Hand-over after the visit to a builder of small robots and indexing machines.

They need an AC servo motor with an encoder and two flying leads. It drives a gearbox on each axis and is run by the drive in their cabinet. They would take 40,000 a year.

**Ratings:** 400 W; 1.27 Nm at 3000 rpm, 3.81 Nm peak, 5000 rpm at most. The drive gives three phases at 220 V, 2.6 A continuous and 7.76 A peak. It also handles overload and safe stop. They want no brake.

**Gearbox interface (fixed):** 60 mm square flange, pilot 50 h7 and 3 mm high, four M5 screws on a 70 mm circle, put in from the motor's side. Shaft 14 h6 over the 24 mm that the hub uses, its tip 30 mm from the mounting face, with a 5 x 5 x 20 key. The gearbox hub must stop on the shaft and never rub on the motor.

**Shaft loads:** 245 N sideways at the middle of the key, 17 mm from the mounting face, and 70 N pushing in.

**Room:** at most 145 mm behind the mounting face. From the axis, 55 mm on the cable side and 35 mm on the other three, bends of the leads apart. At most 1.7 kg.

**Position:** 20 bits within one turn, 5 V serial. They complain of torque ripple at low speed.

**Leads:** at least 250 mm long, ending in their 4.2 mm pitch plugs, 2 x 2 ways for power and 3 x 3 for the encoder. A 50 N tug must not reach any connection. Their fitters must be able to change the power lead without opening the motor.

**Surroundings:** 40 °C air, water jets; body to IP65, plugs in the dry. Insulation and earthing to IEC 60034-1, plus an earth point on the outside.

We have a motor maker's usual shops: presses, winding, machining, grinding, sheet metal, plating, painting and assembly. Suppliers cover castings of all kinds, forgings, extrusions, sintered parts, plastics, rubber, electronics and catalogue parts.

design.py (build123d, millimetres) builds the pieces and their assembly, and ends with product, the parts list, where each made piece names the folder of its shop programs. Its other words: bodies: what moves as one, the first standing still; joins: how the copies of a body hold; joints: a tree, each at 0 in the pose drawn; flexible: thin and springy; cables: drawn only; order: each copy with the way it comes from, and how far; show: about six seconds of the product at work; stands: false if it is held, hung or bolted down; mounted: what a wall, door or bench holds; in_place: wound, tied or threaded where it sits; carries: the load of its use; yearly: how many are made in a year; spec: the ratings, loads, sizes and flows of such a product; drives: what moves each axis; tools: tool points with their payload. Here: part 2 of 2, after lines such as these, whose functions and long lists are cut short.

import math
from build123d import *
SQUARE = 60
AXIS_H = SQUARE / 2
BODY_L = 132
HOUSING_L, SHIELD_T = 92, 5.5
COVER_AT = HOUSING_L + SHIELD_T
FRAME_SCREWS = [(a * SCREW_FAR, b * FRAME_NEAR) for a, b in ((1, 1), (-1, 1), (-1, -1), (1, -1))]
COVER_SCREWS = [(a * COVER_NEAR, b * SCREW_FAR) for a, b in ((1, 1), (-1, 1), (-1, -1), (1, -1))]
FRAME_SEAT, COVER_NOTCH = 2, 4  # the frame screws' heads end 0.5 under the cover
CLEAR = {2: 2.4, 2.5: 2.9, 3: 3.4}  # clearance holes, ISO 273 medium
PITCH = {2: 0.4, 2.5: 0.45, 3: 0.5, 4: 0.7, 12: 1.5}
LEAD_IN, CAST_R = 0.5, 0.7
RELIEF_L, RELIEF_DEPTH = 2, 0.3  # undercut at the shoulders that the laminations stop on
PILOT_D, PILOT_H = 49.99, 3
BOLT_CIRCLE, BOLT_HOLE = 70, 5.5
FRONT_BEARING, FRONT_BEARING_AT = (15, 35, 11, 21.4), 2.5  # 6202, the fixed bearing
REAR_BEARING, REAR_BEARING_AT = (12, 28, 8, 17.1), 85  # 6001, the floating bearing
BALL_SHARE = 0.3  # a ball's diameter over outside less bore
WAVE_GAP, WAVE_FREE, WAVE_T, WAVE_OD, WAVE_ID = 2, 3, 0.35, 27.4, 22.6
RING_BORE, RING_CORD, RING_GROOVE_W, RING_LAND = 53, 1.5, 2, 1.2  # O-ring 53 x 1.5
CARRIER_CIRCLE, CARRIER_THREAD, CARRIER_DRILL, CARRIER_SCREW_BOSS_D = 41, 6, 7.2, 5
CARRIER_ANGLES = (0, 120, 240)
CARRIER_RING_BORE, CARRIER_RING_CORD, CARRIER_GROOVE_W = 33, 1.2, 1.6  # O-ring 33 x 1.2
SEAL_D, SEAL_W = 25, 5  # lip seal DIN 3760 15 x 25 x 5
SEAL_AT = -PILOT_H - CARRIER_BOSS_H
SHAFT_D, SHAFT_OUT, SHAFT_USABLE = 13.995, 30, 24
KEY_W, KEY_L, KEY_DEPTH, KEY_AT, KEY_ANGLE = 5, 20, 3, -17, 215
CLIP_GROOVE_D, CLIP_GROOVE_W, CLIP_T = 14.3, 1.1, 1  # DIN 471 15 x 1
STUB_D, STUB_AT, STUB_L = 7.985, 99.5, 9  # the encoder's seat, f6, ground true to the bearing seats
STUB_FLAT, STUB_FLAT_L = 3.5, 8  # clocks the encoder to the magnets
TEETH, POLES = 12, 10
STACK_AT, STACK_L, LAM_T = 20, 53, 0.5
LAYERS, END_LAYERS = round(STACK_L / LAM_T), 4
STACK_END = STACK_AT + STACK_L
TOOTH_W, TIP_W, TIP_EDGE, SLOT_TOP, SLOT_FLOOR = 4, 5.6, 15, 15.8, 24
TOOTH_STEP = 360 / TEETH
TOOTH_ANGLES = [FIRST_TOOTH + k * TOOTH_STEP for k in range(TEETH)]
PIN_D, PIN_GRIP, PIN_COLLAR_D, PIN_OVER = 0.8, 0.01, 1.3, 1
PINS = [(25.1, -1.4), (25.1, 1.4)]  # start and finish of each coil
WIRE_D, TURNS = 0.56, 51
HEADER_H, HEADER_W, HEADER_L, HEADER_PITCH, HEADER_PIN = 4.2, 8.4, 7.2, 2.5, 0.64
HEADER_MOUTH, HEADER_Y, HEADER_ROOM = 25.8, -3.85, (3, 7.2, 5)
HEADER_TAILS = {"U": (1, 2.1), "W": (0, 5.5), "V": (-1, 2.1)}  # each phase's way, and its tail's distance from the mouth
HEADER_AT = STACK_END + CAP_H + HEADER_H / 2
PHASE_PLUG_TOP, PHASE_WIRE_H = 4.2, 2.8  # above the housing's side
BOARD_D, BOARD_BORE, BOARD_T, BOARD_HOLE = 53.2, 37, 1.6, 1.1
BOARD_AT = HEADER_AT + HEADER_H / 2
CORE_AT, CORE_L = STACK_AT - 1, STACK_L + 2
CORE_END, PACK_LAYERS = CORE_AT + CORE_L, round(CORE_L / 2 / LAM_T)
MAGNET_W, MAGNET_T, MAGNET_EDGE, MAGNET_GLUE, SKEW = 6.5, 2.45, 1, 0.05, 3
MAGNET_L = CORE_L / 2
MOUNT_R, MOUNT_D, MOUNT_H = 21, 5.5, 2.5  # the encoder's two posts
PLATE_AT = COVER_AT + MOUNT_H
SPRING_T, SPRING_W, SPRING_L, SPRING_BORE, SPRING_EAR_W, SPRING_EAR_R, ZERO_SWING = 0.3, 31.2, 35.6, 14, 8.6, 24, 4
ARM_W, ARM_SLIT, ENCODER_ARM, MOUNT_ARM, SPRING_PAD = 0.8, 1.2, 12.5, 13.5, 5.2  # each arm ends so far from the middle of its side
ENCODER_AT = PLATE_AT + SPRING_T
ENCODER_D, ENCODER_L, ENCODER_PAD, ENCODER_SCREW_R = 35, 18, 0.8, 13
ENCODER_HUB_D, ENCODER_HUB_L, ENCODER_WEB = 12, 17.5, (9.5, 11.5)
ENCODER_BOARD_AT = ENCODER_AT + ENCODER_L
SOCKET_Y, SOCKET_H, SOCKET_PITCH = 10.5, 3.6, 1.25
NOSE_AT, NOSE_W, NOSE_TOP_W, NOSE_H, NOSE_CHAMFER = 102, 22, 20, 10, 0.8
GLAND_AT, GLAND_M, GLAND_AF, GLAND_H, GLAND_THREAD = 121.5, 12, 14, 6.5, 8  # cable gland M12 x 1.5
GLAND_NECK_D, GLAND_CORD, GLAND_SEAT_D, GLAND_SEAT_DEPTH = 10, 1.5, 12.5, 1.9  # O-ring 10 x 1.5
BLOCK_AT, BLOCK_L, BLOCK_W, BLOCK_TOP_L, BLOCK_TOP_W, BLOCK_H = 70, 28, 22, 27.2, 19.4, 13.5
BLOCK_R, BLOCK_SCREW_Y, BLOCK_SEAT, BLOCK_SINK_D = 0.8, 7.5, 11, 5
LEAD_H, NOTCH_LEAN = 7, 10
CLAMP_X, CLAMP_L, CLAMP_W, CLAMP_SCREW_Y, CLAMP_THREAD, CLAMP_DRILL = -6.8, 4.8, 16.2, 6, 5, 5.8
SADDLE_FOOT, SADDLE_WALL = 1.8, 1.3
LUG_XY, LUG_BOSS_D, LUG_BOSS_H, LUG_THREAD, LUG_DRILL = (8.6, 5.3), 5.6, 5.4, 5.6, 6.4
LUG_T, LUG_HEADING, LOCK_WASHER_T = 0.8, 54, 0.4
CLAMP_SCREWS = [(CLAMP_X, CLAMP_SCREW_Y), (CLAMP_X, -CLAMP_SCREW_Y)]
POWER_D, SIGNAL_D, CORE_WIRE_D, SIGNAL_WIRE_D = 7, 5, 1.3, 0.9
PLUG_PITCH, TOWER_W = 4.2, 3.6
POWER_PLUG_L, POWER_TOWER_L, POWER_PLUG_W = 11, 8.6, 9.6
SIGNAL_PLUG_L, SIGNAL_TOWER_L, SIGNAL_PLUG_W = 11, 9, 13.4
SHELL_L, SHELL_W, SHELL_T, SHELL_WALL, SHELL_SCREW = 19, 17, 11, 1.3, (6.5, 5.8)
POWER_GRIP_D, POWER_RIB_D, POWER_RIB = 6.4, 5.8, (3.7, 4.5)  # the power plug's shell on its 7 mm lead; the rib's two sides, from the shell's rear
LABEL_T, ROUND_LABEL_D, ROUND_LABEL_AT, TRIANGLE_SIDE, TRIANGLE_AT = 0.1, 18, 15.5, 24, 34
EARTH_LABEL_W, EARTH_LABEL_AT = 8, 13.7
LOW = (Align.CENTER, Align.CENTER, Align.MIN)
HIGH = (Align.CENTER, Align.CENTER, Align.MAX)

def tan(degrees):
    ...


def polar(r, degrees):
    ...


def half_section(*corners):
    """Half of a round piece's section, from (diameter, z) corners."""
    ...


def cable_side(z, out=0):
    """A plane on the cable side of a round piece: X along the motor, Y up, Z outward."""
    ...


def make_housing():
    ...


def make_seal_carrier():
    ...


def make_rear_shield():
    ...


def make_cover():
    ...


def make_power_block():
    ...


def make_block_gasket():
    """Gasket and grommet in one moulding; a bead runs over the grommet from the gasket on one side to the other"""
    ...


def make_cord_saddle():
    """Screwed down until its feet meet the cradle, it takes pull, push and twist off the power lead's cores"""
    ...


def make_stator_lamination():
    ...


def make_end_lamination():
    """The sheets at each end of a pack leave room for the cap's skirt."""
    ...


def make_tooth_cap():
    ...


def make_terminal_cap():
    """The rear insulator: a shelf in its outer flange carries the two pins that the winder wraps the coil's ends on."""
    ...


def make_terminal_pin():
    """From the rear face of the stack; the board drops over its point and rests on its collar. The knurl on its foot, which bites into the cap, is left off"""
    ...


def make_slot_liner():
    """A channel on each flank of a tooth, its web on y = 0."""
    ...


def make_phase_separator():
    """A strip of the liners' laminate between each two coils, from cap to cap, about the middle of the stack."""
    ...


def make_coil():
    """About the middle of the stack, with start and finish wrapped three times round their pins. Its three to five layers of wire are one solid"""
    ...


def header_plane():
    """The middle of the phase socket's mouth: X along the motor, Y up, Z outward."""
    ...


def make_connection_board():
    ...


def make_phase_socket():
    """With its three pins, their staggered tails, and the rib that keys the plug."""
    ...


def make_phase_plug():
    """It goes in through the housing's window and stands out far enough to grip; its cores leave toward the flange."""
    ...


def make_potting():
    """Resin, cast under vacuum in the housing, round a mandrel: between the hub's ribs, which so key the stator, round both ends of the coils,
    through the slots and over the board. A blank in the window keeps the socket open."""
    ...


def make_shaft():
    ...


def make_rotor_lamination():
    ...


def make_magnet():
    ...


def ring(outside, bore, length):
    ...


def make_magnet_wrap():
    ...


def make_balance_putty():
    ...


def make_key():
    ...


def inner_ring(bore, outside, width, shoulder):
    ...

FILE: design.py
def outer_ring(bore, outside, width, shoulder):
    """With its two seals, and its row of balls as one ring"""
    race = bore + outside - shoulder
    with BuildPart() as outer:
        revolve(half_section((shoulder + 0.5, 0.3), (race, 0.3), (race, 0), (outside - 0.6, 0), (outside, 0.3), (outside, width - 0.3), (outside - 0.6, width),
                             (race, width), (race, width - 0.3), (shoulder + 0.5, width - 0.3), (shoulder + 0.5, width - 1.1), (race, width - 1.1),
                             (race, 1.1), (shoulder + 0.5, 1.1)), Axis.Z)
        with Locations((0, 0, width / 2)):
            Torus((bore + outside) / 4, BALL_SHARE * (outside - bore) / 2)
    return outer.part


def make_front_inner_ring():
    return inner_ring(*FRONT_BEARING)


def make_front_outer_ring():
    return outer_ring(*FRONT_BEARING)


def make_rear_inner_ring():
    return inner_ring(*REAR_BEARING)


def make_rear_outer_ring():
    return outer_ring(*REAR_BEARING)


def make_circlip():
    with BuildPart() as clip:
        with BuildSketch():
            with Locations((-0.4, 0)):
                Circle(CLIP_GROOVE_D / 2 + 1.8)
            with Locations((8.7, 0)):
                RectangleRounded(3.6, 7.6, 1.2)
            Circle(CLIP_GROOVE_D / 2, mode=Mode.SUBTRACT)
            Rectangle(12, 1.4, align=(Align.MIN, Align.CENTER), mode=Mode.SUBTRACT)
            with Locations((8.8, 2.1), (8.8, -2.1)):
                Circle(0.85, mode=Mode.SUBTRACT)
        extrude(amount=CLIP_T)
    return clip.part


def make_wave_spring():
    """Three waves, which are squeezed by 1 mm in their gap; they are drawn only 0.2 higher than the gap"""
    rise = (WAVE_GAP + 0.2 - WAVE_T) / 2
    rims = [Edge.make_spline([(*polar(d / 2, a), rise * (1 + math.cos(math.radians(3 * a)))) for a in range(0, 360, 10)], periodic=True)
            for d in (WAVE_ID, WAVE_OD)]
    with BuildPart() as spring:
        add(Solid.extrude(Face.make_surface_from_curves(*rims), (0, 0, WAVE_T)))
    return spring.part


def make_lip_seal():
    """Its closed back is at z = 0; its open side faces the load, and its lip is greased. The lip is drawn 0.2 into the shaft, and the jacket 0.1 into the seat."""
    shaft = FRONT_BEARING[0]
    with BuildPart() as seal:
        revolve(half_section((shaft + 0.4, 0), (SEAL_D - 0.6, 0), (SEAL_D + 0.2, 0.5), (SEAL_D + 0.2, SEAL_W), (SEAL_D - 2.4, SEAL_W), (SEAL_D - 2.4, 1.3),
                             (shaft + 2.8, 1.3), (shaft + 2.4, 2.6), (shaft + 3.4, 3), (shaft + 3.4, 4.3), (shaft + 1, 4.3), (shaft - 0.4, 3.5), (shaft + 1.2, 1.6)), Axis.Z)
    return seal.part


def o_ring(bore, cord):
    with BuildPart() as seal:
        Torus((bore + cord) / 2, cord / 2)
    return seal.part


def make_frame_o_ring():
    return o_ring(RING_BORE, RING_CORD)


def make_carrier_o_ring():
    return o_ring(CARRIER_RING_BORE, CARRIER_RING_CORD)


def make_gland_o_ring():
    return o_ring(GLAND_NECK_D, GLAND_CORD)


def cap_screw(m, length):
    """ISO 4762."""
    head, key = {2.5: (4.5, 2), 3: (5.5, 2.5)}[m]
    with BuildPart() as screw:
        revolve(half_section((0, -length), (0.76 * m, -length), (m, 0.12 * m - length), (m, 0), (head, 0), (head, 0.9 * m), (0.91 * head, m), (0, m)), Axis.Z)
        with BuildSketch(Plane.XY.offset(m)):
            RegularPolygon(key / 2, 6, major_radius=False)
        extrude(amount=-0.55 * m, mode=Mode.SUBTRACT)
    return screw.part


def pan_screw(m, length):
    """ISO 7045."""
    head, high = {2: (4, 1.6), 2.5: (5, 2.1), 3: (5.6, 2.4)}[m]
    with BuildPart() as screw:
        revolve(half_section((0, -length), (0.76 * m, -length), (m, 0.12 * m - length), (m, 0), (head, 0), (head, high), (0, high)), Axis.Z)
        fillet(screw.edges().group_by(Axis.Z)[-1], 0.5 * high)
        with BuildSketch(Plane.XY.offset(high)):
            Rectangle(0.9 * m, 0.22 * m)
            Rectangle(0.22 * m, 0.9 * m)
        extrude(amount=-0.6 * high, mode=Mode.SUBTRACT)
    return screw.part


def make_frame_screw():
    return cap_screw(3, 8)


def make_cover_screw():
    return cap_screw(3, 35)


def make_block_screw():
    return cap_screw(2.5, 12)


def make_hub_screw():
    return cap_screw(3, 8)


def make_earth_screw():
    return pan_screw(3, 6)


def make_saddle_screw():
    return pan_screw(2, 6)


def make_mount_screw():
    return pan_screw(2.5, 5)


def make_encoder_screw():
    return pan_screw(2, 4)


def make_shell_screw():
    return pan_screw(2, 8)


def make_carrier_screw():
    """ISO 10642 M2.5 x 8."""
    with BuildPart() as screw:
        revolve(half_section((0, -8), (2, -8), (2.5, -7.75), (2.5, -1.55), (5.6, 0), (0, 0)), Axis.Z)
        with BuildSketch():
            RegularPolygon(0.75, 6, major_radius=False)
        extrude(amount=-1.1, mode=Mode.SUBTRACT)
    return screw.part


def make_lock_washer():
    """DIN 6797 A 3.2; its teeth are pressed flat."""
    with BuildPart() as washer:
        add(ring(6, 3.2, LOCK_WASHER_T))
        with PolarLocations(3, 6):
            Box(1.4, 1.2, LOCK_WASHER_T, align=LOW, mode=Mode.SUBTRACT)
    return washer.part


def make_earth_lug():
    """Crimp ring lug for M3, its barrel along -Y."""
    with BuildPart() as lug:
        with BuildSketch():
            Circle(2.75)
            Rectangle(2.6, 5, align=(Align.CENTER, Align.MAX))
            Circle(1.6, mode=Mode.SUBTRACT)
        extrude(amount=LUG_T)
        with Locations(Plane.XZ.offset(3.6)), Locations((0, 1.4)):
            Cylinder(1.4, 4, align=LOW)
            Cylinder(CORE_WIRE_D / 2 + 0.05, 4, align=LOW, mode=Mode.SUBTRACT)
    return lug.part


# ---------------------------------------------------------------- encoder

def spring_plate_outline():
    """A stiff middle, with four slender arms along Y to the encoder's two pads and four along X to the shield's two ears."""
    arm, pad = SPRING_W / 2 - ARM_W, SPRING_PAD / 2
    edge = [(ENCODER_SCREW_R - pad, pad), (arm, pad), (arm, ENCODER_ARM), (arm - ARM_SLIT, ENCODER_ARM), (arm - ARM_SLIT, pad + ARM_SLIT), (ENCODER_SCREW_R - pad - ARM_SLIT, pad + ARM_SLIT)]
    with BuildSketch() as slit:
        Polygon(*[(x, -y) for x, y in edge], *reversed(edge), align=None)
        fillet(slit.vertices(), 0.5)
    with BuildSketch() as sketch:
        Rectangle(SPRING_W, SPRING_L)
        Rectangle(SPRING_EAR_W, 2 * SPRING_EAR_R)
        fillet(sketch.vertices(), 1)
        Circle(SPRING_BORE / 2, mode=Mode.SUBTRACT)
        with PolarLocations(0, 2):
            add(slit.sketch, mode=Mode.SUBTRACT)
        with PolarLocations(SPRING_L / 2 - ARM_W - ARM_SLIT / 2, 2, start_angle=90):
            SlotOverall(2 * MOUNT_ARM, ARM_SLIT, rotation=90, mode=Mode.SUBTRACT)
        with Locations((ENCODER_SCREW_R, 0), (-ENCODER_SCREW_R, 0)):
            Circle(CLEAR[2] / 2, mode=Mode.SUBTRACT)
        with Locations((0, MOUNT_R), (0, -MOUNT_R)):
            SlotCenterToCenter(2 * MOUNT_R * tan(ZERO_SWING), CLEAR[2.5], mode=Mode.SUBTRACT)
    return sketch.sketch


def make_spring_plate():
    """Fitted without preload, it lets the encoder follow the shaft (100 and 145 N/mm sideways) and holds it against turning (1000 N m/rad); the slots trim its zero."""
    with BuildPart() as plate:
        extrude(spring_plate_outline(), amount=SPRING_T)
    return plate.part


def make_encoder_body():
    """A can round the code disc, which the board closes."""
    pads, floor = [(ENCODER_SCREW_R, 0), (-ENCODER_SCREW_R, 0)], ENCODER_L - 10
    with BuildPart() as body:
        revolve(half_section((ENCODER_HUB_D + 0.1, ENCODER_PAD), (ENCODER_D - 1, ENCODER_PAD), (ENCODER_D, ENCODER_PAD + LEAD_IN), (ENCODER_D, ENCODER_L),
                             (ENCODER_D - 4, ENCODER_L), (ENCODER_D - 4, floor), (ENCODER_HUB_D + 8, floor), (ENCODER_HUB_D + 8, floor + 5),
                             (ENCODER_HUB_D + 0.1, floor + 5)), Axis.Z)
        with Locations(*pads):
            Cylinder(2.5, ENCODER_PAD, align=LOW)
            Cylinder(1, 6, align=LOW, mode=Mode.SUBTRACT)
    return body.part


def make_encoder_hub():
    """With the code disc on its rear end, and a flat in its bore at the disc's zero."""
    web, seat = ENCODER_WEB
    with BuildPart() as hub:
        revolve(half_section((8.6, 0), (ENCODER_HUB_D, 0), (ENCODER_HUB_D, ENCODER_HUB_L - 1.8), (ENCODER_D - 7, ENCODER_HUB_L - 1.8), (ENCODER_D - 7, ENCODER_HUB_L - 0.8),
                             (ENCODER_HUB_D, ENCODER_HUB_L - 0.8), (ENCODER_HUB_D, ENCODER_HUB_L), (6.2, ENCODER_HUB_L), (6.2, seat), (CLEAR[3], seat), (CLEAR[3], web), (8, web), (8, 0.3)), Axis.Z)
        with Locations((STUB_FLAT + 0.02, 0, web)):
            Box(1, 5, STUB_FLAT_L - 1, align=(Align.MIN, Align.CENTER, Align.MAX))
    return hub.part


def make_encoder_board():
    """With its chips, the detector over the code disc, and the keyed socket."""
    with BuildPart() as board:
        add(ring(ENCODER_D, 7, BOARD_T))
        with Locations((0, 0, BOARD_T)):
            with Locations((0, -10.5)):
                Box(8, 8, 1.4, align=LOW)
            with Locations((10.5, 0), (-10.5, -2)):
                Box(4, 6, 1.6, align=LOW)
            with Locations((2.5, SOCKET_Y)):
                Box(5, 8.4, SOCKET_H, align=LOW)
            with Locations((1.5, SOCKET_Y, SOCKET_H / 2)):
                Box(3, 7, 2.4, mode=Mode.SUBTRACT)
        with Locations((0, -11.5)):
            Box(5, 4, 1.2, align=HIGH)
    return board.part


def make_encoder_connector():
    with BuildPart() as plug:
        Box(6, 7, 2.4)
        with Locations(Plane.YZ.offset(-3)), GridLocations(SOCKET_PITCH, 0, 5, 1):
            Cylinder(SIGNAL_WIRE_D / 2 + 0.05, 3, align=LOW, mode=Mode.SUBTRACT)
    return plug.part


def make_gland():
    """Body and cap nut; the thread points to -Z."""
    across = GLAND_AF / math.cos(math.radians(30))
    with BuildPart() as gland:
        with BuildSketch():
            RegularPolygon(GLAND_AF / 2, 6, major_radius=False, rotation=15)
        extrude(amount=GLAND_H)
        revolve(half_section((0, 0), (across - 0.6, 0), (across - 0.6, 1.4), (GLAND_AF - 0.4, 2), (GLAND_AF - 1.5, 2), (GLAND_AF - 1.5, 2.5), (GLAND_AF - 0.4, 2.5),
                             (across - 0.6, 3.1), (across - 0.6, GLAND_H - 1.8), (GLAND_AF - 0.4, GLAND_H - 1), (GLAND_AF - 1.6, GLAND_H), (0, GLAND_H)), Axis.Z, mode=Mode.INTERSECT)
        Cylinder(GLAND_NECK_D / 2, GLAND_SEAT_DEPTH, align=HIGH)
        with Locations((0, 0, -GLAND_SEAT_DEPTH)):
            Cylinder(GLAND_M / 2, GLAND_THREAD - GLAND_SEAT_DEPTH, align=HIGH)
        revolve(half_section((0, -GLAND_THREAD), (7, -GLAND_THREAD), (7, 0), (9, 0), (9, GLAND_H - 2), (7, GLAND_H - 2), (7, GLAND_H), (0, GLAND_H)), Axis.Z, mode=Mode.SUBTRACT)
    return gland.part


def make_gland_insert():
    return ring(9, SIGNAL_D, GLAND_H - 2)


# ---------------------------------------------------------------- plugs, shells and labels; the lead comes from -Z

def plug_housing(rows, wide, length, towers):
    """A latching plug with a tower round each contact; its latch stands on +Y."""
    with BuildPart() as plug:
        Box(wide, wide, length, align=LOW)
        with BuildSketch(Plane.XY.offset(length)):
            with GridLocations(PLUG_PITCH, PLUG_PITCH, rows, rows):
                RectangleRounded(TOWER_W, TOWER_W, 0.5)
        extrude(amount=towers)
        with GridLocations(PLUG_PITCH, PLUG_PITCH, rows, rows):
            Cylinder(1.25, length + towers, align=LOW, mode=Mode.SUBTRACT)
        with BuildSketch(Plane.YZ):
            up = wide / 2
            Polygon((up, length - 3), (up + 2, length - 3), (up + 2, 4.5), (up + 3, 2.6), (up + 3.6, 2.6), (up + 3.6, length + 5.6), (up + 2.4, length + 6.2),
                    (up + 0.8, length + 5), (up + 0.8, length + 3.8), (up + 2, length + 3.8), (up + 2, length - 1), (up, length - 1), align=None)
        extrude(amount=1.8, both=True)
    return plug.part


def make_power_plug():
    with BuildPart() as plug:
        add(plug_housing(2, POWER_PLUG_W, POWER_PLUG_L, POWER_TOWER_L))
        with Locations((0, POWER_PLUG_W / 2 + 0.4), (0, -POWER_PLUG_W / 2 - 0.2)):
            Box(POWER_PLUG_W, 1.4, 1.2, align=LOW)
    return plug.part


def make_signal_plug():
    return plug_housing(3, SIGNAL_PLUG_W, SIGNAL_PLUG_L, SIGNAL_TOWER_L)


def make_contact():
    return ring(2.5, 1.6, 15)


def shell_half(bore, plug, nuts):
    """Half of a clamp shell, on +X of its seam; it closes round the lead at its rear and the plug at its front."""
    along, apart = SHELL_SCREW
    nose = plug / 2 + SHELL_WALL
    with BuildPart() as half:
        with BuildSketch(Plane.XZ):
            Polygon((0, -SHELL_L), (SHELL_T / 2, -SHELL_L), (SHELL_T / 2, 9.5 - SHELL_L), (nose, 14 - SHELL_L), (nose, 2), (0, 2), align=None)
        extrude(amount=SHELL_W / 2, both=True)
        Cylinder(bore / 2, SHELL_L, align=HIGH, mode=Mode.SUBTRACT)
        Box(plug, plug, 2, align=LOW, mode=Mode.SUBTRACT)
        with BuildSketch():
            Rectangle(plug - 1.6, plug - 1.6)
        extrude(amount=-10, taper=18, mode=Mode.SUBTRACT)
        with Locations(Plane.YZ.offset(SHELL_T / 2)), Locations((apart, along - SHELL_L), (-apart, along - SHELL_L)):
            if nuts:
                Cylinder(2 / 2, SHELL_T / 2, align=HIGH, mode=Mode.SUBTRACT)
            else:
                CounterBoreHole(CLEAR[2] / 2, 2.2, 1.5)
    return half.part


def make_shell_lid():
    return shell_half(SIGNAL_D, SIGNAL_PLUG_W, nuts=False)


def make_shell_base():
    return shell_half(SIGNAL_D, SIGNAL_PLUG_W, nuts=True)


def power_shell_half(nuts):
    """It has a rib that bites into the jacket, and a groove for the two lips at the plug's rear."""
    near, far = POWER_RIB
    with BuildPart() as half:
        add(shell_half(POWER_RIB_D, POWER_PLUG_W, nuts))
        Cylinder(POWER_GRIP_D / 2, SHELL_L - far, align=HIGH, mode=Mode.SUBTRACT)
        with Locations((0, 0, -SHELL_L)):
            Cylinder(POWER_GRIP_D / 2, near, align=LOW, mode=Mode.SUBTRACT)
        Box(POWER_PLUG_W, POWER_PLUG_W + 2.4, 1.2, align=LOW, mode=Mode.SUBTRACT)
    return half.part


def make_power_shell_lid():
    return power_shell_half(nuts=False)


def make_power_shell_base():
    return power_shell_half(nuts=True)


def make_round_label():
    with BuildPart() as label:
        Cylinder(ROUND_LABEL_D / 2, LABEL_T, align=LOW)
    return label.part


def make_triangle_label():
    with BuildPart() as label:
        with BuildSketch() as outline:
            RegularPolygon(TRIANGLE_SIDE / math.sqrt(3), 3, rotation=-90)
            fillet(outline.vertices(), 1.5)
        extrude(amount=LABEL_T)
    return label.part


def make_earth_label():
    with BuildPart() as label:
        with BuildSketch():
            RectangleRounded(EARTH_LABEL_W, EARTH_LABEL_W, 1.2)
        extrude(amount=LABEL_T)
    return label.part


# ---------------------------------------------------------------- places

MOTOR = Plane(origin=(0, 0, AXIS_H), x_dir=(0, 1, 0), z_dir=(1, 0, 0)).location
FLIP = Rot(180, 0, 0)
POLE_ANGLES = [KEY_ANGLE - SKEW / 2 + k * 360 / POLES for k in range(POLES)]
MIDDLE_SHEETS = range(END_LAYERS, LAYERS - END_LAYERS)
END_SHEETS = [k for k in range(LAYERS) if k not in MIDDLE_SHEETS]


def at(z, angle=0, xy=(0, 0)):
    """A place on the motor's axis, or beside it."""
    return MOTOR * Pos(*xy, z) * Rot(0, 0, angle)


def on_floor(origin, heading, rise, roll):
    """A plug's place: its Z along the lead, its Y rolled from straight up toward the far side."""
    return Pos(*origin) * Rot(0, 0, heading) * Rot(0, -rise, 0) * Rot(-roll, 0, 0) * Plane.YZ.location


BLOCK = MOTOR * cable_side(BLOCK_AT).location
GLAND = MOTOR * cable_side(GLAND_AT, NOSE_H).location
LUG = BLOCK * Pos(*LUG_XY, LUG_BOSS_H) * Rot(0, 0, LUG_HEADING - 90)
HEADER = MOTOR * header_plane().location
SOCKET = at(ENCODER_BOARD_AT + BOARD_T + SOCKET_H / 2, 180, (0, -SOCKET_Y))
POWER_PLUG = on_floor((39.4, 110.5, 8.6), 33.5, 0, 0)
SIGNAL_PLUG = on_floor((-36.5, 73, 10.6), 45, 0, 170)
POWER_WAYS = [(x * PLUG_PITCH / 2, y * PLUG_PITCH / 2) for x, y in ((-1, 1), (1, -1), (-1, -1), (1, 1))]
SIGNAL_WAYS = [(x * PLUG_PITCH, y * PLUG_PITCH) for x, y in ((-1, 0), (0, 1), (0, 0), (0, -1), (1, 0))]
SHELL_SCREWS = [Pos(SHELL_T / 2 - 1.5, y * SHELL_SCREW[1], SHELL_SCREW[0] - SHELL_L) * Rot(0, 90, 0) for y in (1, -1)]

if __name__ == "__main__":
    stator_lamination, end_lamination, rotor_lamination = make_stator_lamination(), make_end_lamination(), make_rotor_lamination()
    terminal_cap, terminal_pin, separator, saddle_screw = make_terminal_cap(), make_terminal_pin(), make_phase_separator(), make_saddle_screw()
    tooth_cap, slot_liner, coil, magnet, putty = make_tooth_cap(), make_slot_liner(), make_coil(), make_magnet(), make_balance_putty()
    frame_screw, cover_screw, carrier_screw, block_screw = make_frame_screw(), make_cover_screw(), make_carrier_screw(), make_block_screw()
    mount_screw, encoder_screw, shell_screw = make_mount_screw(), make_encoder_screw(), make_shell_screw()
    frame_o_ring, contact = make_frame_o_ring(), make_contact()
    middle = STACK_AT + STACK_L / 2
    assembly = Compound(children=[
        at(0) * make_housing(),  # Housing-1
        at(0) * make_seal_carrier(),  # Seal carrier-1
        at(HOUSING_L) * make_rear_shield(),  # Rear shield-1
        at(COVER_AT) * make_cover(),  # Encoder cover-1
        BLOCK * make_power_block(),  # Power block-1
        BLOCK * make_block_gasket(),  # Block gasket-1
        *[at(STACK_AT + k * LAM_T, angle) * stator_lamination for angle in TOOTH_ANGLES for k in MIDDLE_SHEETS],  # Stator lamination
        *[at(STACK_AT + k * LAM_T, angle) * end_lamination for angle in TOOTH_ANGLES for k in END_SHEETS],  # End lamination
        *[at(STACK_AT, angle) * FLIP * tooth_cap for angle in TOOTH_ANGLES],  # Tooth cap
        *[at(STACK_END, angle) * terminal_cap for angle in TOOTH_ANGLES],  # Terminal cap
        *[at(STACK_END, angle) * Pos(*xy) * terminal_pin for angle in TOOTH_ANGLES for xy in PINS],  # Terminal pin
        *[at(middle, angle) * Rot(turn, 0, 0) * Pos(0, TOOTH_W / 2) * slot_liner for angle in TOOTH_ANGLES for turn in (0, 180)],  # Slot liner
        *[at(middle, angle) * coil for angle in TOOTH_ANGLES],  # Coil
        *[at(middle, angle + TOOTH_STEP / 2) * separator for angle in TOOTH_ANGLES],  # Phase separator
        at(BOARD_AT) * make_connection_board(),  # Connection board-1
        HEADER * make_phase_socket(),  # Phase socket-1
        HEADER * make_phase_plug(),  # Phase plug-1
        at(0) * make_potting(),  # Potting-1
        at(0, KEY_ANGLE) * make_shaft(),  # Shaft-1
        at(KEY_AT, KEY_ANGLE) * Pos(SHAFT_D / 2 - KEY_DEPTH, 0) * make_key(),  # Key-1
        *[at(middle, KEY_ANGLE) * Rot(turn, 0, 0) * Pos(0, 0, k * LAM_T) * rotor_lamination for turn in (180, 0) for k in range(PACK_LAYERS)],  # Rotor lamination
        *[at(CORE_AT + row * MAGNET_L, angle + row * SKEW) * magnet for row in (0, 1) for angle in POLE_ANGLES],  # Magnet
        at(CORE_AT) * make_magnet_wrap(),  # Magnet wrap-1
        *[place * putty for place in (at(CORE_AT, KEY_ANGLE) * FLIP, at(CORE_END, KEY_ANGLE))],  # Balance putty
        at(FRONT_BEARING_AT) * make_front_inner_ring(),  # Front bearing inner ring-1
        at(FRONT_BEARING_AT) * make_front_outer_ring(),  # Front bearing outer ring-1
        at(REAR_BEARING_AT) * make_rear_inner_ring(),  # Rear bearing inner ring-1
        at(REAR_BEARING_AT) * make_rear_outer_ring(),  # Rear bearing outer ring-1
        at(FRONT_BEARING_AT - CLIP_T) * make_circlip(),  # Circlip-1
        at(REAR_BEARING_AT + REAR_BEARING[2] - 0.1) * make_wave_spring(),  # Wave spring-1
        at(SEAL_AT + SEAL_W) * FLIP * make_lip_seal(),  # Lip seal-1
        at(CARRIER_GROOVE_W / 2) * make_carrier_o_ring(),  # Carrier O-ring-1
        *[at(z) * frame_o_ring for z in (HOUSING_L - RING_LAND - RING_GROOVE_W / 2, COVER_AT + RING_LAND + RING_GROOVE_W / 2)],  # Frame O-ring
        *[at(-PILOT_H + 0.05, xy=polar(CARRIER_CIRCLE / 2, angle)) * FLIP * carrier_screw for angle in CARRIER_ANGLES],  # Carrier screw
        *[at(HOUSING_L + FRAME_SEAT, xy=xy) * frame_screw for xy in FRAME_SCREWS],  # Frame screw
        *[at(BODY_L - COVER_NOTCH, xy=xy) * cover_screw for xy in COVER_SCREWS],  # Cover screw
        *[BLOCK * Pos(0, y, BLOCK_SEAT) * block_screw for y in (BLOCK_SCREW_Y, -BLOCK_SCREW_Y)],  # Block screw
        BLOCK * Pos(CLAMP_X, 0, LEAD_H) * make_cord_saddle(),  # Cord saddle-1
        *[BLOCK * Pos(*xy, LEAD_H + SADDLE_FOOT) * saddle_screw for xy in CLAMP_SCREWS],  # Saddle screw
        LUG * make_earth_lug(),  # Earth lug-1
        LUG * Pos(0, 0, LUG_T) * make_lock_washer(),  # Lock washer-1
        LUG * Pos(0, 0, LUG_T + LOCK_WASHER_T) * make_earth_screw(),  # Earth screw-1
        at(PLATE_AT) * make_spring_plate(),  # Spring plate-1
        at(ENCODER_AT) * make_encoder_body(),  # Encoder body-1
        at(STUB_AT, KEY_ANGLE) * make_encoder_hub(),  # Encoder hub-1
        at(ENCODER_BOARD_AT, 180) * make_encoder_board(),  # Encoder board-1
        SOCKET * make_encoder_connector(),  # Encoder connector-1
        at(STUB_AT + ENCODER_WEB[1]) * make_hub_screw(),  # Hub screw-1
        *[at(PLATE_AT, xy=(x, 0)) * FLIP * encoder_screw for x in (ENCODER_SCREW_R, -ENCODER_SCREW_R)],  # Encoder screw
        *[at(ENCODER_AT, xy=(0, y)) * mount_screw for y in (MOUNT_R, -MOUNT_R)],  # Mount screw
        GLAND * make_gland(),  # Cable gland-1
        GLAND * make_gland_insert(),  # Gland insert-1
        GLAND * Pos(0, 0, -GLAND_SEAT_DEPTH / 2) * make_gland_o_ring(),  # Gland O-ring-1
        POWER_PLUG * make_power_plug(),  # Power plug-1
        POWER_PLUG * make_power_shell_lid(),  # Power shell lid-1
        POWER_PLUG * Rot(0, 0, 180) * make_power_shell_base(),  # Power shell base-1
        SIGNAL_PLUG * make_signal_plug(),  # Encoder plug-1
        SIGNAL_PLUG * make_shell_lid(),  # Shell lid-1
        SIGNAL_PLUG * Rot(0, 0, 180) * make_shell_base(),  # Shell base-1
        *[plug * place * shell_screw for plug in (SIGNAL_PLUG, POWER_PLUG) for place in SHELL_SCREWS],  # Shell screw
        *[plug * Pos(*way, 3) * contact for plug, ways in ((POWER_PLUG, POWER_WAYS), (SIGNAL_PLUG, SIGNAL_WAYS)) for way in ways],  # Contact
        Pos(ROUND_LABEL_AT, 0, SQUARE) * make_round_label(),  # Round label-1
        Pos(TRIANGLE_AT, 0.5, SQUARE) * make_triangle_label(),  # Triangle label-1
        MOTOR * cable_side(EARTH_LABEL_AT).location * make_earth_label(),  # Earth label-1
    ])


# ---------------------------------------------------------------- leads

def through(place, *points):
    """Points with their directions, given in a piece's coordinates, as a cable on the frame takes them."""
    plane = Plane(place)
    return [["frame", [round(v, 2) for v in plane.from_local_coords(p)],
             [round(v, 3) for v in (plane.from_local_coords(d) - plane.origin).normalized()]] for p, d in points]


def bent(corners, radius):
    """A way along straight lines through the corners, with an arc at each."""
    corners = [Vector(c) for c in corners]
    ways = [(b - a).normalized() for a, b in zip(corners, corners[1:])]
    points = [(corners[0], ways[0])]
    for corner, before, after in zip(corners[1:], ways, ways[1:]):
        half = math.radians(before.get_angle(after)) / 2
        reach, bulge = radius * math.tan(half), radius / math.cos(half) - radius
        arc = [(corner - before * reach, before), (corner + (after - before).normalized() * bulge, before + after), (corner + after * reach, after)]
        points += [p for p in arc if (p[0] - points[-1][0]).length > 0.5]
    return points + [(corners[-1], ways[-1])]


def curled(centre, radius, start, end, heights):
    """A way round an upright axis from one angle to another, which rises or falls evenly."""
    steps, (first, last) = math.ceil(abs(end - start) / 40), heights
    turn, slope = math.copysign(90, end - start), (last - first) / math.radians(abs(end - start)) / radius
    angles = [start + (end - start) * k / steps for k in range(steps + 1)]
    return [(Vector(*centre, first + (last - first) * k / steps) + Vector(polar(radius, a)), Vector(*polar(1, a + turn), slope)) for k, a in enumerate(angles)]


WORLD = Location()
JACKET_END, CORE_SPREAD, CORE_BEND = CLAMP_X + CLAMP_L / 2 + 3, 1.1, 4
EARTH_LOOP, EARTH_LOOP_H = (7.2, -3.4), 10  # 25 mm of slack, so that the earth core is the last to come taut
SIGNAL_LOOP_R, SIGNAL_BEND = 21, 5.5  # the encoder's cores lie half round the cover, which comes off 80 mm with them plugged in


def phase_core(phase):
    """From the jacket's end down to its way in the phase plug."""
    way, plug = HEADER_TAILS[phase][0], HEADER_AT - BLOCK_AT
    start, end = (way * CORE_SPREAD, LEAD_H - CORE_SPREAD * (way == 0)), (HEADER_Y + way * HEADER_PITCH, PHASE_WIRE_H)
    return through(BLOCK, *bent([(JACKET_END - 2, *start), (JACKET_END + 2, *start), (plug - 4.2, *end), (plug - 0.5, *end)], CORE_BEND))


def earth_core():
    """From the jacket's end once round, above the phase plug, and into its lug."""
    loop = curled(EARTH_LOOP, CORE_BEND, 90, LUG_HEADING - 270, (EARTH_LOOP_H, LUG_BOSS_H + 1.4))
    return (through(BLOCK, *[((x, 0, LEAD_H + CORE_SPREAD), (1, 0, 0)) for x in (JACKET_END - 2, JACKET_END)], *loop)
            + through(LUG, ((0, -4.5, 1.4), (0, 1, 0))))

def signal_core(k):
    """From the jacket's end in the gland, round the encoder and into the connector, k lanes outside the middle one."""
    high, first, last = ENCODER_BOARD_AT + BOARD_T + SOCKET_H / 2, SIGNAL_LOOP_R + SIGNAL_BEND, SIGNAL_LOOP_R - SIGNAL_BEND
    enter, leave = 180 - math.degrees(math.asin(SIGNAL_BEND / first)), math.degrees(math.asin((SIGNAL_BEND - SOCKET_Y) / last))
    return (through(MOTOR, ((1 - SQUARE / 2, 0.9 * k, GLAND_AT), (1, 0, 0)),
                    *curled(polar(first, enter), SIGNAL_BEND - k, -90, enter - 180, (GLAND_AT, GLAND_AT)),
                    *curled((0, 0), SIGNAL_LOOP_R + k, enter, leave, (GLAND_AT, high))[1:],
                    *curled(polar(last, leave), SIGNAL_BEND + k, leave, -90, (high, high))[1:])
            + through(SOCKET, ((-5, k * SOCKET_PITCH, 0), (1, 0, 0)), ((-1, k * SOCKET_PITCH, 0), (1, 0, 0))))


def fan(plug, ways, start):
    """The cores from the jacket's end into their contacts."""
    return [through(plug, ((x / 4, y / 4, start), (0, 0, 1)), ((x, y, 0), (0, 0, 1)), ((x, y, 6), (0, 0, 1))) for x, y in ways]


POWER_LEAD = (through(BLOCK, ((JACKET_END, 0, LEAD_H), (-1, 0, 0)), ((-BLOCK_L / 2 - 2, 0, LEAD_H), (-1, 0, 0)))
              + through(WORLD, ((7, -42, 29), (-20, -2, -1)), ((-28, -43, 27), (-20, 2, -1)), ((-64, -29, 22), (-16, 12, -5)),
                        ((-83, 6, 10), (0, 19, -5)), ((-66, 40, 4), (15, 13, 0)), ((-12, 76, 4), (20, 13, 0)))
              + through(POWER_PLUG, ((0, 0, -SHELL_L - 1), (0, 0, 1)), ((0, 0, -11), (0, 0, 1))))
SIGNAL_LEAD = (through(GLAND, ((0, 0, -NOSE_H - 2), (0, 0, 1)), ((0, 0, GLAND_H - 2), (0, 0, 1)))
               + through(WORLD, ((118, -53, 33), (-13, -11, 11)), ((88, -58, 39), (-20, 2, -4)), ((43, -48, 22), (-18, 4, -8)), ((-15, -47, 5), (-19, -4, -3)),
                         ((-46, -46, 3), (-19, 7, 1)), ((-66, -26, 7), (-7, 18, 4)), ((-70, 3, 12), (1, 20, 2)), ((-63, 39, 12), (8, 18, -1)))
               + through(SIGNAL_PLUG, ((0, 0, -SHELL_L - 1), (0, 0, 1)), ((0, 0, -11), (0, 0, 1))))
POWER_COLOURS = ("red plastic", "white plastic", "black plastic", "green plastic")
SIGNAL_COLOURS = ("red plastic", "blue plastic", "grey plastic", "white plastic", "black plastic")
POWER_CORES = [*map(phase_core, "UVW"), earth_core()]
SIGNAL_CORES = [signal_core(k) for k in range(-2, 3)]


# ---------------------------------------------------------------- product

def copies(name, count, first=1):
    return [f"{name}-{k}" for k in range(first, first + count)]


def put(names, way, travel):
    return {"put": [names] if isinstance(names, str) else names, "from": list(way), "travel": travel}


def outward(angle):
    return [0, *(round(v, 4) for v in polar(1, angle))]


def segment(tooth):
    """The sheets of one tooth's pack, from the front."""
    ends = copies("End lamination", len(END_SHEETS), tooth * len(END_SHEETS) + 1)
    return ends[:END_LAYERS] + copies("Stator lamination", len(MIDDLE_SHEETS), tooth * len(MIDDLE_SHEETS) + 1) + ends[END_LAYERS:]


def pack(name, sheets, way):
    """The die presses each blank onto the one before; from there on only whole packs are handled."""
    return {"group": name, "steps": [put(sheet, way, 2) for sheet in sheets]}


def thread(m, start, end, male=False):
    return {"male": male, "d": m, "pitch": PITCH[m], "from": list(start), "to": list(end)}


def wound_tooth(k):
    """Pack, caps, pins, liners and coil of one segment; the winder's jaws hold the liners until the first layer is on."""
    angle = TOOTH_ANGLES[k]
    return {"group": f"tooth {k + 1}", "steps": [
        pack(f"pack {k + 1}", segment(k), REAR), put(f"@pack {k + 1}", UP, 20),
        put(f"Tooth cap-{k + 1}", FRONT, 6), put(f"Terminal cap-{k + 1}", REAR, 6), put(copies("Terminal pin", 2, 2 * k + 1), REAR, 6),
        put(f"Slot liner-{2 * k + 1}", outward(angle + 90), 8), put(f"Slot liner-{2 * k + 2}", outward(angle - 90), 8),
        {"put": [f"Coil-{k + 1}"], "in_place": "wound"}]}


FRONT, REAR, SIDE, FAR, UP = (-1, 0, 0), (1, 0, 0), (0, -1, 0), (0, 1, 0), (0, 0, 1)
POWER_AXIS, SIGNAL_AXIS, SHELL_AXIS = Plane(POWER_PLUG).z_dir, Plane(SIGNAL_PLUG).z_dir, Plane(SIGNAL_PLUG).x_dir
POWER_SHELL_AXIS = Plane(POWER_PLUG).x_dir
FRONT_PACK, REAR_PACK = copies("Rotor lamination", PACK_LAYERS), copies("Rotor lamination", PACK_LAYERS, PACK_LAYERS + 1)  # each from the middle outward
BLACK = "#2b2b31 paint"
ENCODER = "optical absolute encoder 35 mm, 20 bit single turn, 5 V 0.15 A, hollow shaft 8 mm with a flat"
GLAND_NAME = "cable gland M12 x 1.5, low, nickel-plated brass, FKM insert, for cable 4 to 6 mm"
SHELL = "clamp shell for a 9-way plug, 4.2 mm pitch"
POWER_SHELL = "clamp shell for a 4-way plug, 4.2 mm pitch, for cable 7 mm"
PHASE_CONNECTOR = "3 ways, 2.5 mm pitch, 250 V 8 A, 130 C"

product = {
    "name": "AC servo motor 400 W, 60 mm flange, with power and encoder leads",
    "yearly": 40000,
    "pieces": {
        "Housing": {"folder": "housing", "material": "aluminium A380", "finish": BLACK},
        "Seal carrier": {"folder": "seal_carrier", "material": "aluminium 6061-T6", "finish": "aluminium"},
        "Rear shield": {"folder": "rear_shield", "material": "aluminium A380", "finish": BLACK},
        "Encoder cover": {"folder": "encoder_cover", "material": "aluminium A380", "finish": BLACK},
        "Power block": {"folder": "power_block", "material": "PBT-GF30 V0", "finish": "#2b2b31 plastic"},
        "Block gasket": {"folder": "block_gasket", "material": "rubber FKM", "finish": "black rubber"},
        "Cord saddle": {"folder": "cord_saddle", "material": "PBT-GF30 V0", "finish": "black plastic"},
        "Stator lamination": {"folder": "stator_lamination", "material": "electrical steel M400-50A", "finish": "steel"},
        "End lamination": {"folder": "end_lamination", "material": "electrical steel M400-50A", "finish": "steel"},
        "Tooth cap": {"folder": "tooth_cap", "material": "PBT-GF30 V0", "finish": "black plastic"},
        "Terminal cap": {"folder": "terminal_cap", "material": "PBT-GF30 V0", "finish": "black plastic"},
        "Slot liner": {"folder": "slot_liner", "material": "PET", "finish": "white plastic"},
        "Phase separator": {"folder": "phase_separator", "material": "PET", "finish": "white plastic"},
        "Connection board": {"folder": "connection_board", "material": "FR4", "finish": "green plastic"},
        "Shaft": {"folder": "shaft", "material": "steel C45", "finish": "steel"},
        "Rotor lamination": {"folder": "rotor_lamination", "material": "electrical steel M400-50A", "finish": "steel"},
        "Spring plate": {"folder": "spring_plate", "material": "stainless spring steel 301", "finish": "stainless steel", "flexible": True},
        "Coil": {"bought": f"enamelled copper winding wire {WIRE_D} mm, class F, {TURNS} turns", "material": "copper", "finish": "copper", "grams": 14.2},
        "Terminal pin": {"bought": f"collared terminal pin {PIN_D} mm with a knurled foot, tinned", "material": "phosphor bronze", "finish": "tin", "grams": 0.05},
        "Phase socket": {"bought": f"keyed board socket, side entry, {PHASE_CONNECTOR}", "material": "PA6-GF30 V0", "finish": "white plastic", "grams": 0.4},
        "Phase plug": {"bought": f"keyed angle plug with contacts, {PHASE_CONNECTOR}", "material": "PA6-GF30 V0", "finish": "white plastic", "grams": 0.7},
        "Potting": {"bought": "epoxy resin for vacuum potting, class F, thermally conductive", "material": "epoxy", "finish": "#d9d4c7 plastic", "grams": 57},
        "Magnet": {"bought": "NdFeB bread-loaf magnet N48SH, nickel-plated", "material": "NdFeB", "finish": "nickel", "grams": 2.7},
        "Magnet wrap": {"bought": "glass-fibre banding tape with epoxy, class F", "material": "glass fibre", "finish": "#c9b87a plastic", "grams": 1.4},
        "Balance putty": {"bought": "epoxy balancing putty", "material": "epoxy", "finish": "#3f6fb0 plastic", "grams": 0.03},
        "Key": {"bought": "parallel key DIN 6885 A 5 x 5 x 20", "material": "steel C45", "finish": "steel", "grams": 3.7},
        "Front bearing inner ring": {"bought": "BEARING 6202 2RS C3", "material": "bearing steel 100Cr6", "finish": "steel"},
        "Front bearing outer ring": {"bought": "BEARING 6202 2RS C3", "material": "bearing steel 100Cr6", "finish": "steel"},
        "Rear bearing inner ring": {"bought": "BEARING 6001 2RS C3", "material": "bearing steel 100Cr6", "finish": "steel"},
        "Rear bearing outer ring": {"bought": "BEARING 6001 2RS C3", "material": "bearing steel 100Cr6", "finish": "steel"},
        "Circlip": {"bought": "circlip DIN 471 15 x 1", "material": "spring steel", "finish": "blackened steel", "grams": 0.7, "flexible": True},
        "Wave spring": {"bought": f"wave spring washer for a 28 mm bearing, free height {WAVE_FREE}, 50 N at {WAVE_GAP}", "material": "spring steel",
                        "finish": "blackened steel", "grams": 0.5, "flexible": True},
        "Lip seal": {"bought": f"radial shaft seal DIN 3760 15 x {SEAL_D} x {SEAL_W} FKM", "material": "rubber FKM", "finish": "black rubber", "grams": 3},
        "Carrier O-ring": {"bought": f"ORING {CARRIER_RING_BORE}x{CARRIER_RING_CORD}", "material": "rubber FKM"},
        "Frame O-ring": {"bought": f"ORING {RING_BORE}x{RING_CORD}", "material": "rubber FKM"},
        "Gland O-ring": {"bought": f"ORING {GLAND_NECK_D}x{GLAND_CORD}", "material": "rubber FKM"},
        # All screws in metal come with a thread-locking patch, which the catalogue names leave out
        "Carrier screw": {"bought": "ISO10642 M2.5x8", "finish": "zinc steel"},
        "Frame screw": {"bought": "ISO4762 M3x8", "finish": "zinc steel"},
        "Cover screw": {"bought": "ISO4762 M3x35", "finish": "zinc steel"},
        "Block screw": {"bought": "ISO4762 M2.5x12", "finish": "zinc steel"},
        "Hub screw": {"bought": "ISO4762 M3x8", "finish": "zinc steel"},
        "Earth screw": {"bought": "ISO7045 M3x6", "finish": "zinc steel"},
        "Saddle screw": {"bought": "ISO7045 M2x6", "finish": "zinc steel"},
        "Mount screw": {"bought": "ISO7045 M2.5x5", "finish": "zinc steel"},
        "Encoder screw": {"bought": "ISO7045 M2x4", "finish": "zinc steel"},
        "Shell screw": {"bought": "ISO7045 M2x8", "finish": "zinc steel"},
        "Lock washer": {"bought": "toothed lock washer DIN 6797 A 3.2", "material": "spring steel", "finish": "zinc steel", "grams": 0.05},
        "Earth lug": {"bought": "crimp ring terminal M3, 0.5 mm2", "material": "copper", "finish": "tin", "grams": 0.28},
        "Encoder body": {"bought": ENCODER, "material": "aluminium 6061-T6", "finish": "aluminium", "grams": 26,
                         "threads": [thread(2, (x, 0, 0), (x, 0, 6)) for x in (ENCODER_SCREW_R, -ENCODER_SCREW_R)]},
        "Encoder hub": {"bought": ENCODER, "material": "brass C360", "finish": "brass", "grams": 10},
        "Encoder board": {"bought": ENCODER, "material": "FR4", "finish": "green plastic", "grams": 4},
        "Encoder connector": {"bought": "keyed wire-to-board plug, 5 ways, 1.25 mm pitch", "material": "PA6", "finish": "white plastic", "grams": 0.2},
        "Cable gland": {"bought": GLAND_NAME, "material": "brass C360", "finish": "nickel", "grams": 9, "threads": [thread(GLAND_M, (0, 0, -GLAND_SEAT_DEPTH), (0, 0, -GLAND_THREAD), True)]},
        "Gland insert": {"bought": GLAND_NAME, "material": "rubber FKM", "finish": "black rubber", "grams": 0.4},
        "Power plug": {"bought": "latching plug 2 x 2 ways, 4.2 mm pitch, 600 V 9 A", "material": "PA6", "finish": "#2b2b31 plastic", "grams": 1.4},
        "Encoder plug": {"bought": "latching plug 3 x 3 ways, 4.2 mm pitch", "material": "PA6", "finish": "#38383f plastic", "grams": 3},
        "Contact": {"bought": "crimp socket contact, tinned, 9 A", "material": "phosphor bronze", "finish": "tin", "grams": 0.15},
        "Power shell lid": {"bought": POWER_SHELL, "material": "PA6", "finish": "#2b2b31 plastic", "grams": 1.8},
        "Power shell base": {"bought": POWER_SHELL, "material": "PA6", "finish": "#2b2b31 plastic", "grams": 2.2,
                             "threads": [thread(2, (0, y, SHELL_SCREW[0] - SHELL_L), (SHELL_T / 2, y, SHELL_SCREW[0] - SHELL_L)) for y in (SHELL_SCREW[1], -SHELL_SCREW[1])]},
        "Shell lid": {"bought": SHELL, "material": "PA6", "finish": "#38383f plastic", "grams": 2},
        "Shell base": {"bought": SHELL, "material": "PA6", "finish": "#38383f plastic", "grams": 2.4,
                       "threads": [thread(2, (0, y, SHELL_SCREW[0] - SHELL_L), (SHELL_T / 2, y, SHELL_SCREW[0] - SHELL_L)) for y in (SHELL_SCREW[1], -SHELL_SCREW[1])]},
        "Round label": {"bought": "self-adhesive prohibition label, 18 mm", "material": "PET", "finish": "#e0483c plastic", "grams": 0.04},
        "Triangle label": {"bought": "self-adhesive hot-surface label, 24 mm", "material": "PET", "finish": "#e6d21e plastic", "grams": 0.04},
        "Earth label": {"bought": "self-adhesive earth label, 8 mm", "material": "PET", "finish": "white plastic", "grams": 0.01},
    },
    "bodies": {
        "frame": ["Housing-1"],
        "rotor": ["Shaft-1", "Key-1", *FRONT_PACK, *REAR_PACK, *copies("Magnet", 2 * POLES), "Magnet wrap-1", *copies("Balance putty", 2),
                  "Front bearing inner ring-1", "Rear bearing inner ring-1", "Circlip-1", "Encoder hub-1", "Hub screw-1"],
    },
    "joins": [
        *[[a, b, "press"] for sheets in (*map(segment, range(TEETH)), FRONT_PACK, REAR_PACK) for a, b in zip(sheets, sheets[1:])],
        *[[segment(k)[-1], "Potting-1", "glue"] for k in range(TEETH)],
        [segment(0)[LAYERS // 2], "Housing-1", "press"], ["Potting-1", "Housing-1", "glue"],
        *[[name, "Shaft-1", "press"] for name in FRONT_PACK[:-round(RELIEF_L / LAM_T)] + REAR_PACK],
        *[[f"Coil-{k + 1}", f"{cap}-{k + 1}", "tie"] for k in range(TEETH) for cap in ("Tooth cap", "Terminal cap")],
        *[[f"Coil-{k + 1}", f"Slot liner-{2 * k + side}", "tie"] for k in range(TEETH) for side in (1, 2)],
        *[[f"Terminal pin-{2 * k + end}", other, how] for k in range(TEETH) for end in (1, 2)
          for other, how in ((f"Terminal cap-{k + 1}", "press"), (f"Coil-{k + 1}", "solder"), ("Connection board-1", "solder"))],
        ["Phase socket-1", "Connection board-1", "solder"],
        *[[name, "Potting-1", "glue"] for name in (*copies("Coil", TEETH), *copies("Phase separator", TEETH), "Connection board-1")],
        *[[f"Magnet-{row * POLES + k + 1}", sheets[PACK_LAYERS // 2], "magnet"] for row, sheets in enumerate((FRONT_PACK, REAR_PACK)) for k in range(POLES)],
        *[[name, "Magnet wrap-1", "glue"] for name in copies("Magnet", 2 * POLES)],
        ["Balance putty-1", FRONT_PACK[-1], "glue"], ["Balance putty-2", REAR_PACK[-1], "glue"],
        ["Key-1", "Shaft-1", "press"],
        ["Front bearing inner ring-1", "Shaft-1", "press"], ["Rear bearing inner ring-1", "Shaft-1", "press"],
        ["Lip seal-1", "Seal carrier-1", "press"],
        ["Shell lid-1", "Encoder plug-1", "clamp"], ["Power shell lid-1", "Power plug-1", "clamp"],
        ["Encoder connector-1", "Encoder board-1", "press"], ["Phase plug-1", "Phase socket-1", "press"],
        *[[name, "Power plug-1", "press"] for name in copies("Contact", 4)], *[[name, "Encoder plug-1", "press"] for name in copies("Contact", 5, 5)],
        *[[name, "Housing-1", "glue"] for name in ("Round label-1", "Triangle label-1", "Earth label-1")],
    ],
    "joints": [{"name": "shaft", "type": "hinge", "on": "frame", "moves": "rotor", "at": [0, 0, AXIS_H], "axis": [1, 0, 0]}],
    # With the magnets at 100 C, 2.6 A gives 1.41 N m and 7.76 A gives 3.9 N m; 5000 rpm takes 201 V of the drive's 220.
    "drives": [{"joint": "shaft", "by": ["Coil-1", "Magnet-1"], "rated": 1.27, "peak": 3.81, "speed": 30000, "brake": False}],
    "tools": [{"on": "Shaft-1", "at": [KEY_AT, 0, AXIS_H], "payload_kg": 25}],
    # The drive stands in the machine's cabinet, with the fuses, the overload protection and the stop circuit; the leads end at their plugs.
    # Motor rail: three phases from the drive's inverter, 220 V, 2.6 A rated and 7.76 A peak. Power plug, power lead (4 x 0.5 mm2, ETFE cores),
    #   U red, V white and W black to the phase plug and its socket on the connection board, four coils a phase in star; earth green to its own screw in the housing.
    # Encoder rail: 5 V, 0.15 A from the drive. Encoder plug, encoder lead, 5 V red, 0 V black, data blue and white, shield grey,
    #   to the keyed socket on the encoder's board. There is no brake, fan or temperature sensor.
    "cables": [
        # The power jacket is cross-linked polyolefin for 125 C, the encoder's PVC for 105 C, and the earth core is green and yellow; the cores are drawn only where they leave their jackets
        {"d": POWER_D, "finish": "#2b2b31 rubber", "through": POWER_LEAD},
        {"d": SIGNAL_D, "finish": "#2b2b31 rubber", "through": SIGNAL_LEAD},
        *[{"d": CORE_WIRE_D, "finish": colour, "through": way} for ways in (POWER_CORES, fan(POWER_PLUG, POWER_WAYS, -12)) for colour, way in zip(POWER_COLOURS, ways)],
        *[{"d": SIGNAL_WIRE_D, "finish": colour, "through": way} for ways in (SIGNAL_CORES, fan(SIGNAL_PLUG, SIGNAL_WAYS, -12)) for colour, way in zip(SIGNAL_COLOURS, ways)],
    ],
    "order": [
        {"put": ["Housing-1"]},
        # The stator is closed round a mandrel, soldered and surge-tested; the mandrel turns its socket to the window of the housing, heated to 150 C
        {"group": "stator", "steps": [
            *[step for k in range(TEETH) for step in (wound_tooth(k), put(f"@tooth {k + 1}", REAR, 73))],
            put(copies("Phase separator", TEETH), REAR, 73),
            {"group": "board", "steps": [{"put": ["Connection board-1"]}, put("Phase socket-1", FRONT, 6)]},
            put("@board", REAR, 10)]},
        put("@stator", REAR, 83),
        {"put": ["Potting-1"], "in_place": "poured"},  # flange down, with the bearing seat plugged
        {"group": "rotor", "steps": [
            {"put": ["Shaft-1"]},
            pack("front pack", FRONT_PACK, FRONT), put("@front pack", REAR, 93), pack("rear pack", REAR_PACK, REAR), put("@rear pack", REAR, 68),
            put(copies("Magnet", POLES), FRONT, 30), put(copies("Magnet", POLES, POLES + 1), REAR, 30),
            {"put": ["Magnet wrap-1"], "in_place": "wound"},
            put("Balance putty-1", FRONT, 4), put("Balance putty-2", REAR, 4),
            put(["Front bearing inner ring-1", "Front bearing outer ring-1"], FRONT, 50), put("Circlip-1", FRONT, 40),
            put(["Rear bearing inner ring-1", "Rear bearing outer ring-1"], REAR, 30)]},
        put("@rotor", FRONT, 118),
        {"group": "carrier", "steps": [{"put": ["Seal carrier-1"]}, put("Lip seal-1", FRONT, 12), put("Carrier O-ring-1", REAR, 6)]},
        put("@carrier", FRONT, 40),  # over a sleeve that covers the keyway and the shoulder
        put(copies("Carrier screw", 3), FRONT, 12),
        # The power lead comes with the gasket threaded on, and with its phase plug and earth lug; all of it is fitted from outside
        put("Block gasket-1", SIDE, 12), put("Phase plug-1", SIDE, 15),
        put("Earth lug-1", SIDE, 10), put("Lock washer-1", SIDE, 10), put("Earth screw-1", SIDE, 12),
        put("Cord saddle-1", SIDE, 10), put(copies("Saddle screw", 2), SIDE, 12),
        put("Power block-1", SIDE, 20), put(copies("Block screw", 2), SIDE, 18),
        {"group": "shield", "steps": [{"put": ["Rear shield-1"]}, put("Frame O-ring-1", FRONT, 10), put("Frame O-ring-2", REAR, 10), put("Wave spring-1", FRONT, 14)]},
        put("@shield", REAR, 30),
        put(copies("Frame screw", 4), REAR, 14),
        {"group": "encoder", "steps": [
            {"put": ["Encoder body-1", "Encoder hub-1", "Encoder board-1"]}, put("Spring plate-1", FRONT, 6), put(copies("Encoder screw", 2), FRONT, 8)]},
        put("@encoder", REAR, 20),
        # With the rotor locked by a current in the winding, the encoder is trimmed to zero in its slots; what is left is stored in it
        put("Hub screw-1", REAR, 25), put(copies("Mount screw", 2), REAR, 30),
        # The O-ring goes onto the gland's neck first. The encoder lead is threaded through and the gland tightened before its contacts go into the connector
        {"group": "gland", "steps": [{"put": ["Cable gland-1", "Gland insert-1"]}, put("Gland O-ring-1", FAR, 10)]},
        {"group": "cover", "steps": [{"put": ["Encoder cover-1"]}, put("@gland", SIDE, 12)]},
        put("Encoder connector-1", FAR, 6),
        put("@cover", REAR, 35),
        put(copies("Cover screw", 4), REAR, 42),
        put("Key-1", outward(KEY_ANGLE), 8),
        put("Round label-1", UP, 5), put("Triangle label-1", UP, 5), put("Earth label-1", SIDE, 5),
        put("Power plug-1", UP, 20), put(copies("Contact", 4), -POWER_AXIS, 22),
        put("Power shell base-1", -POWER_SHELL_AXIS, 12), put("Power shell lid-1", POWER_SHELL_AXIS, 12), put(copies("Shell screw", 2, 3), POWER_SHELL_AXIS, 14),
        put("Encoder plug-1", UP, 20), put(copies("Contact", 5, 5), -SIGNAL_AXIS, 22),
        put("Shell base-1", -SHELL_AXIS, 12), put("Shell lid-1", SHELL_AXIS, 12), put(copies("Shell screw", 2), SHELL_AXIS, 14),
    ],
    "show": [{"move": {"shaft": 90}, "seconds": 0.6}, {"move": {"shaft": 180}, "seconds": 0.6}, {"move": {"shaft": 270}, "seconds": 0.6},
             {"move": {"shaft": 1080}, "seconds": 2}, {"move": {"shaft": 0}, "seconds": 2.4}],
    "carries": [{"on": ["Shaft-1"], "newtons": 245}],
    "stands": False,
    "mounted": ["Housing-1"],
    "spec": {
        "size": [None, None, SQUARE],
        "grams": 1600,
        "volts": 220, "watts": 400, "ip": 65,  # of the body; the plugs aren't watertight
        "mates": [["Housing-1", f"PCD {BOLT_CIRCLE}"]],
        "loads": [{"on": "Shaft-1", "newtons": 245, "way": [0, 0, -1], "at": [KEY_AT, 0, AXIS_H]}, {"on": "Shaft-1", "newtons": 70, "way": [1, 0, 0], "at": [-SHAFT_OUT, 0, AXIS_H]},
                  {"joint": "shaft", "newton_metres": 3.81}],
    },
}
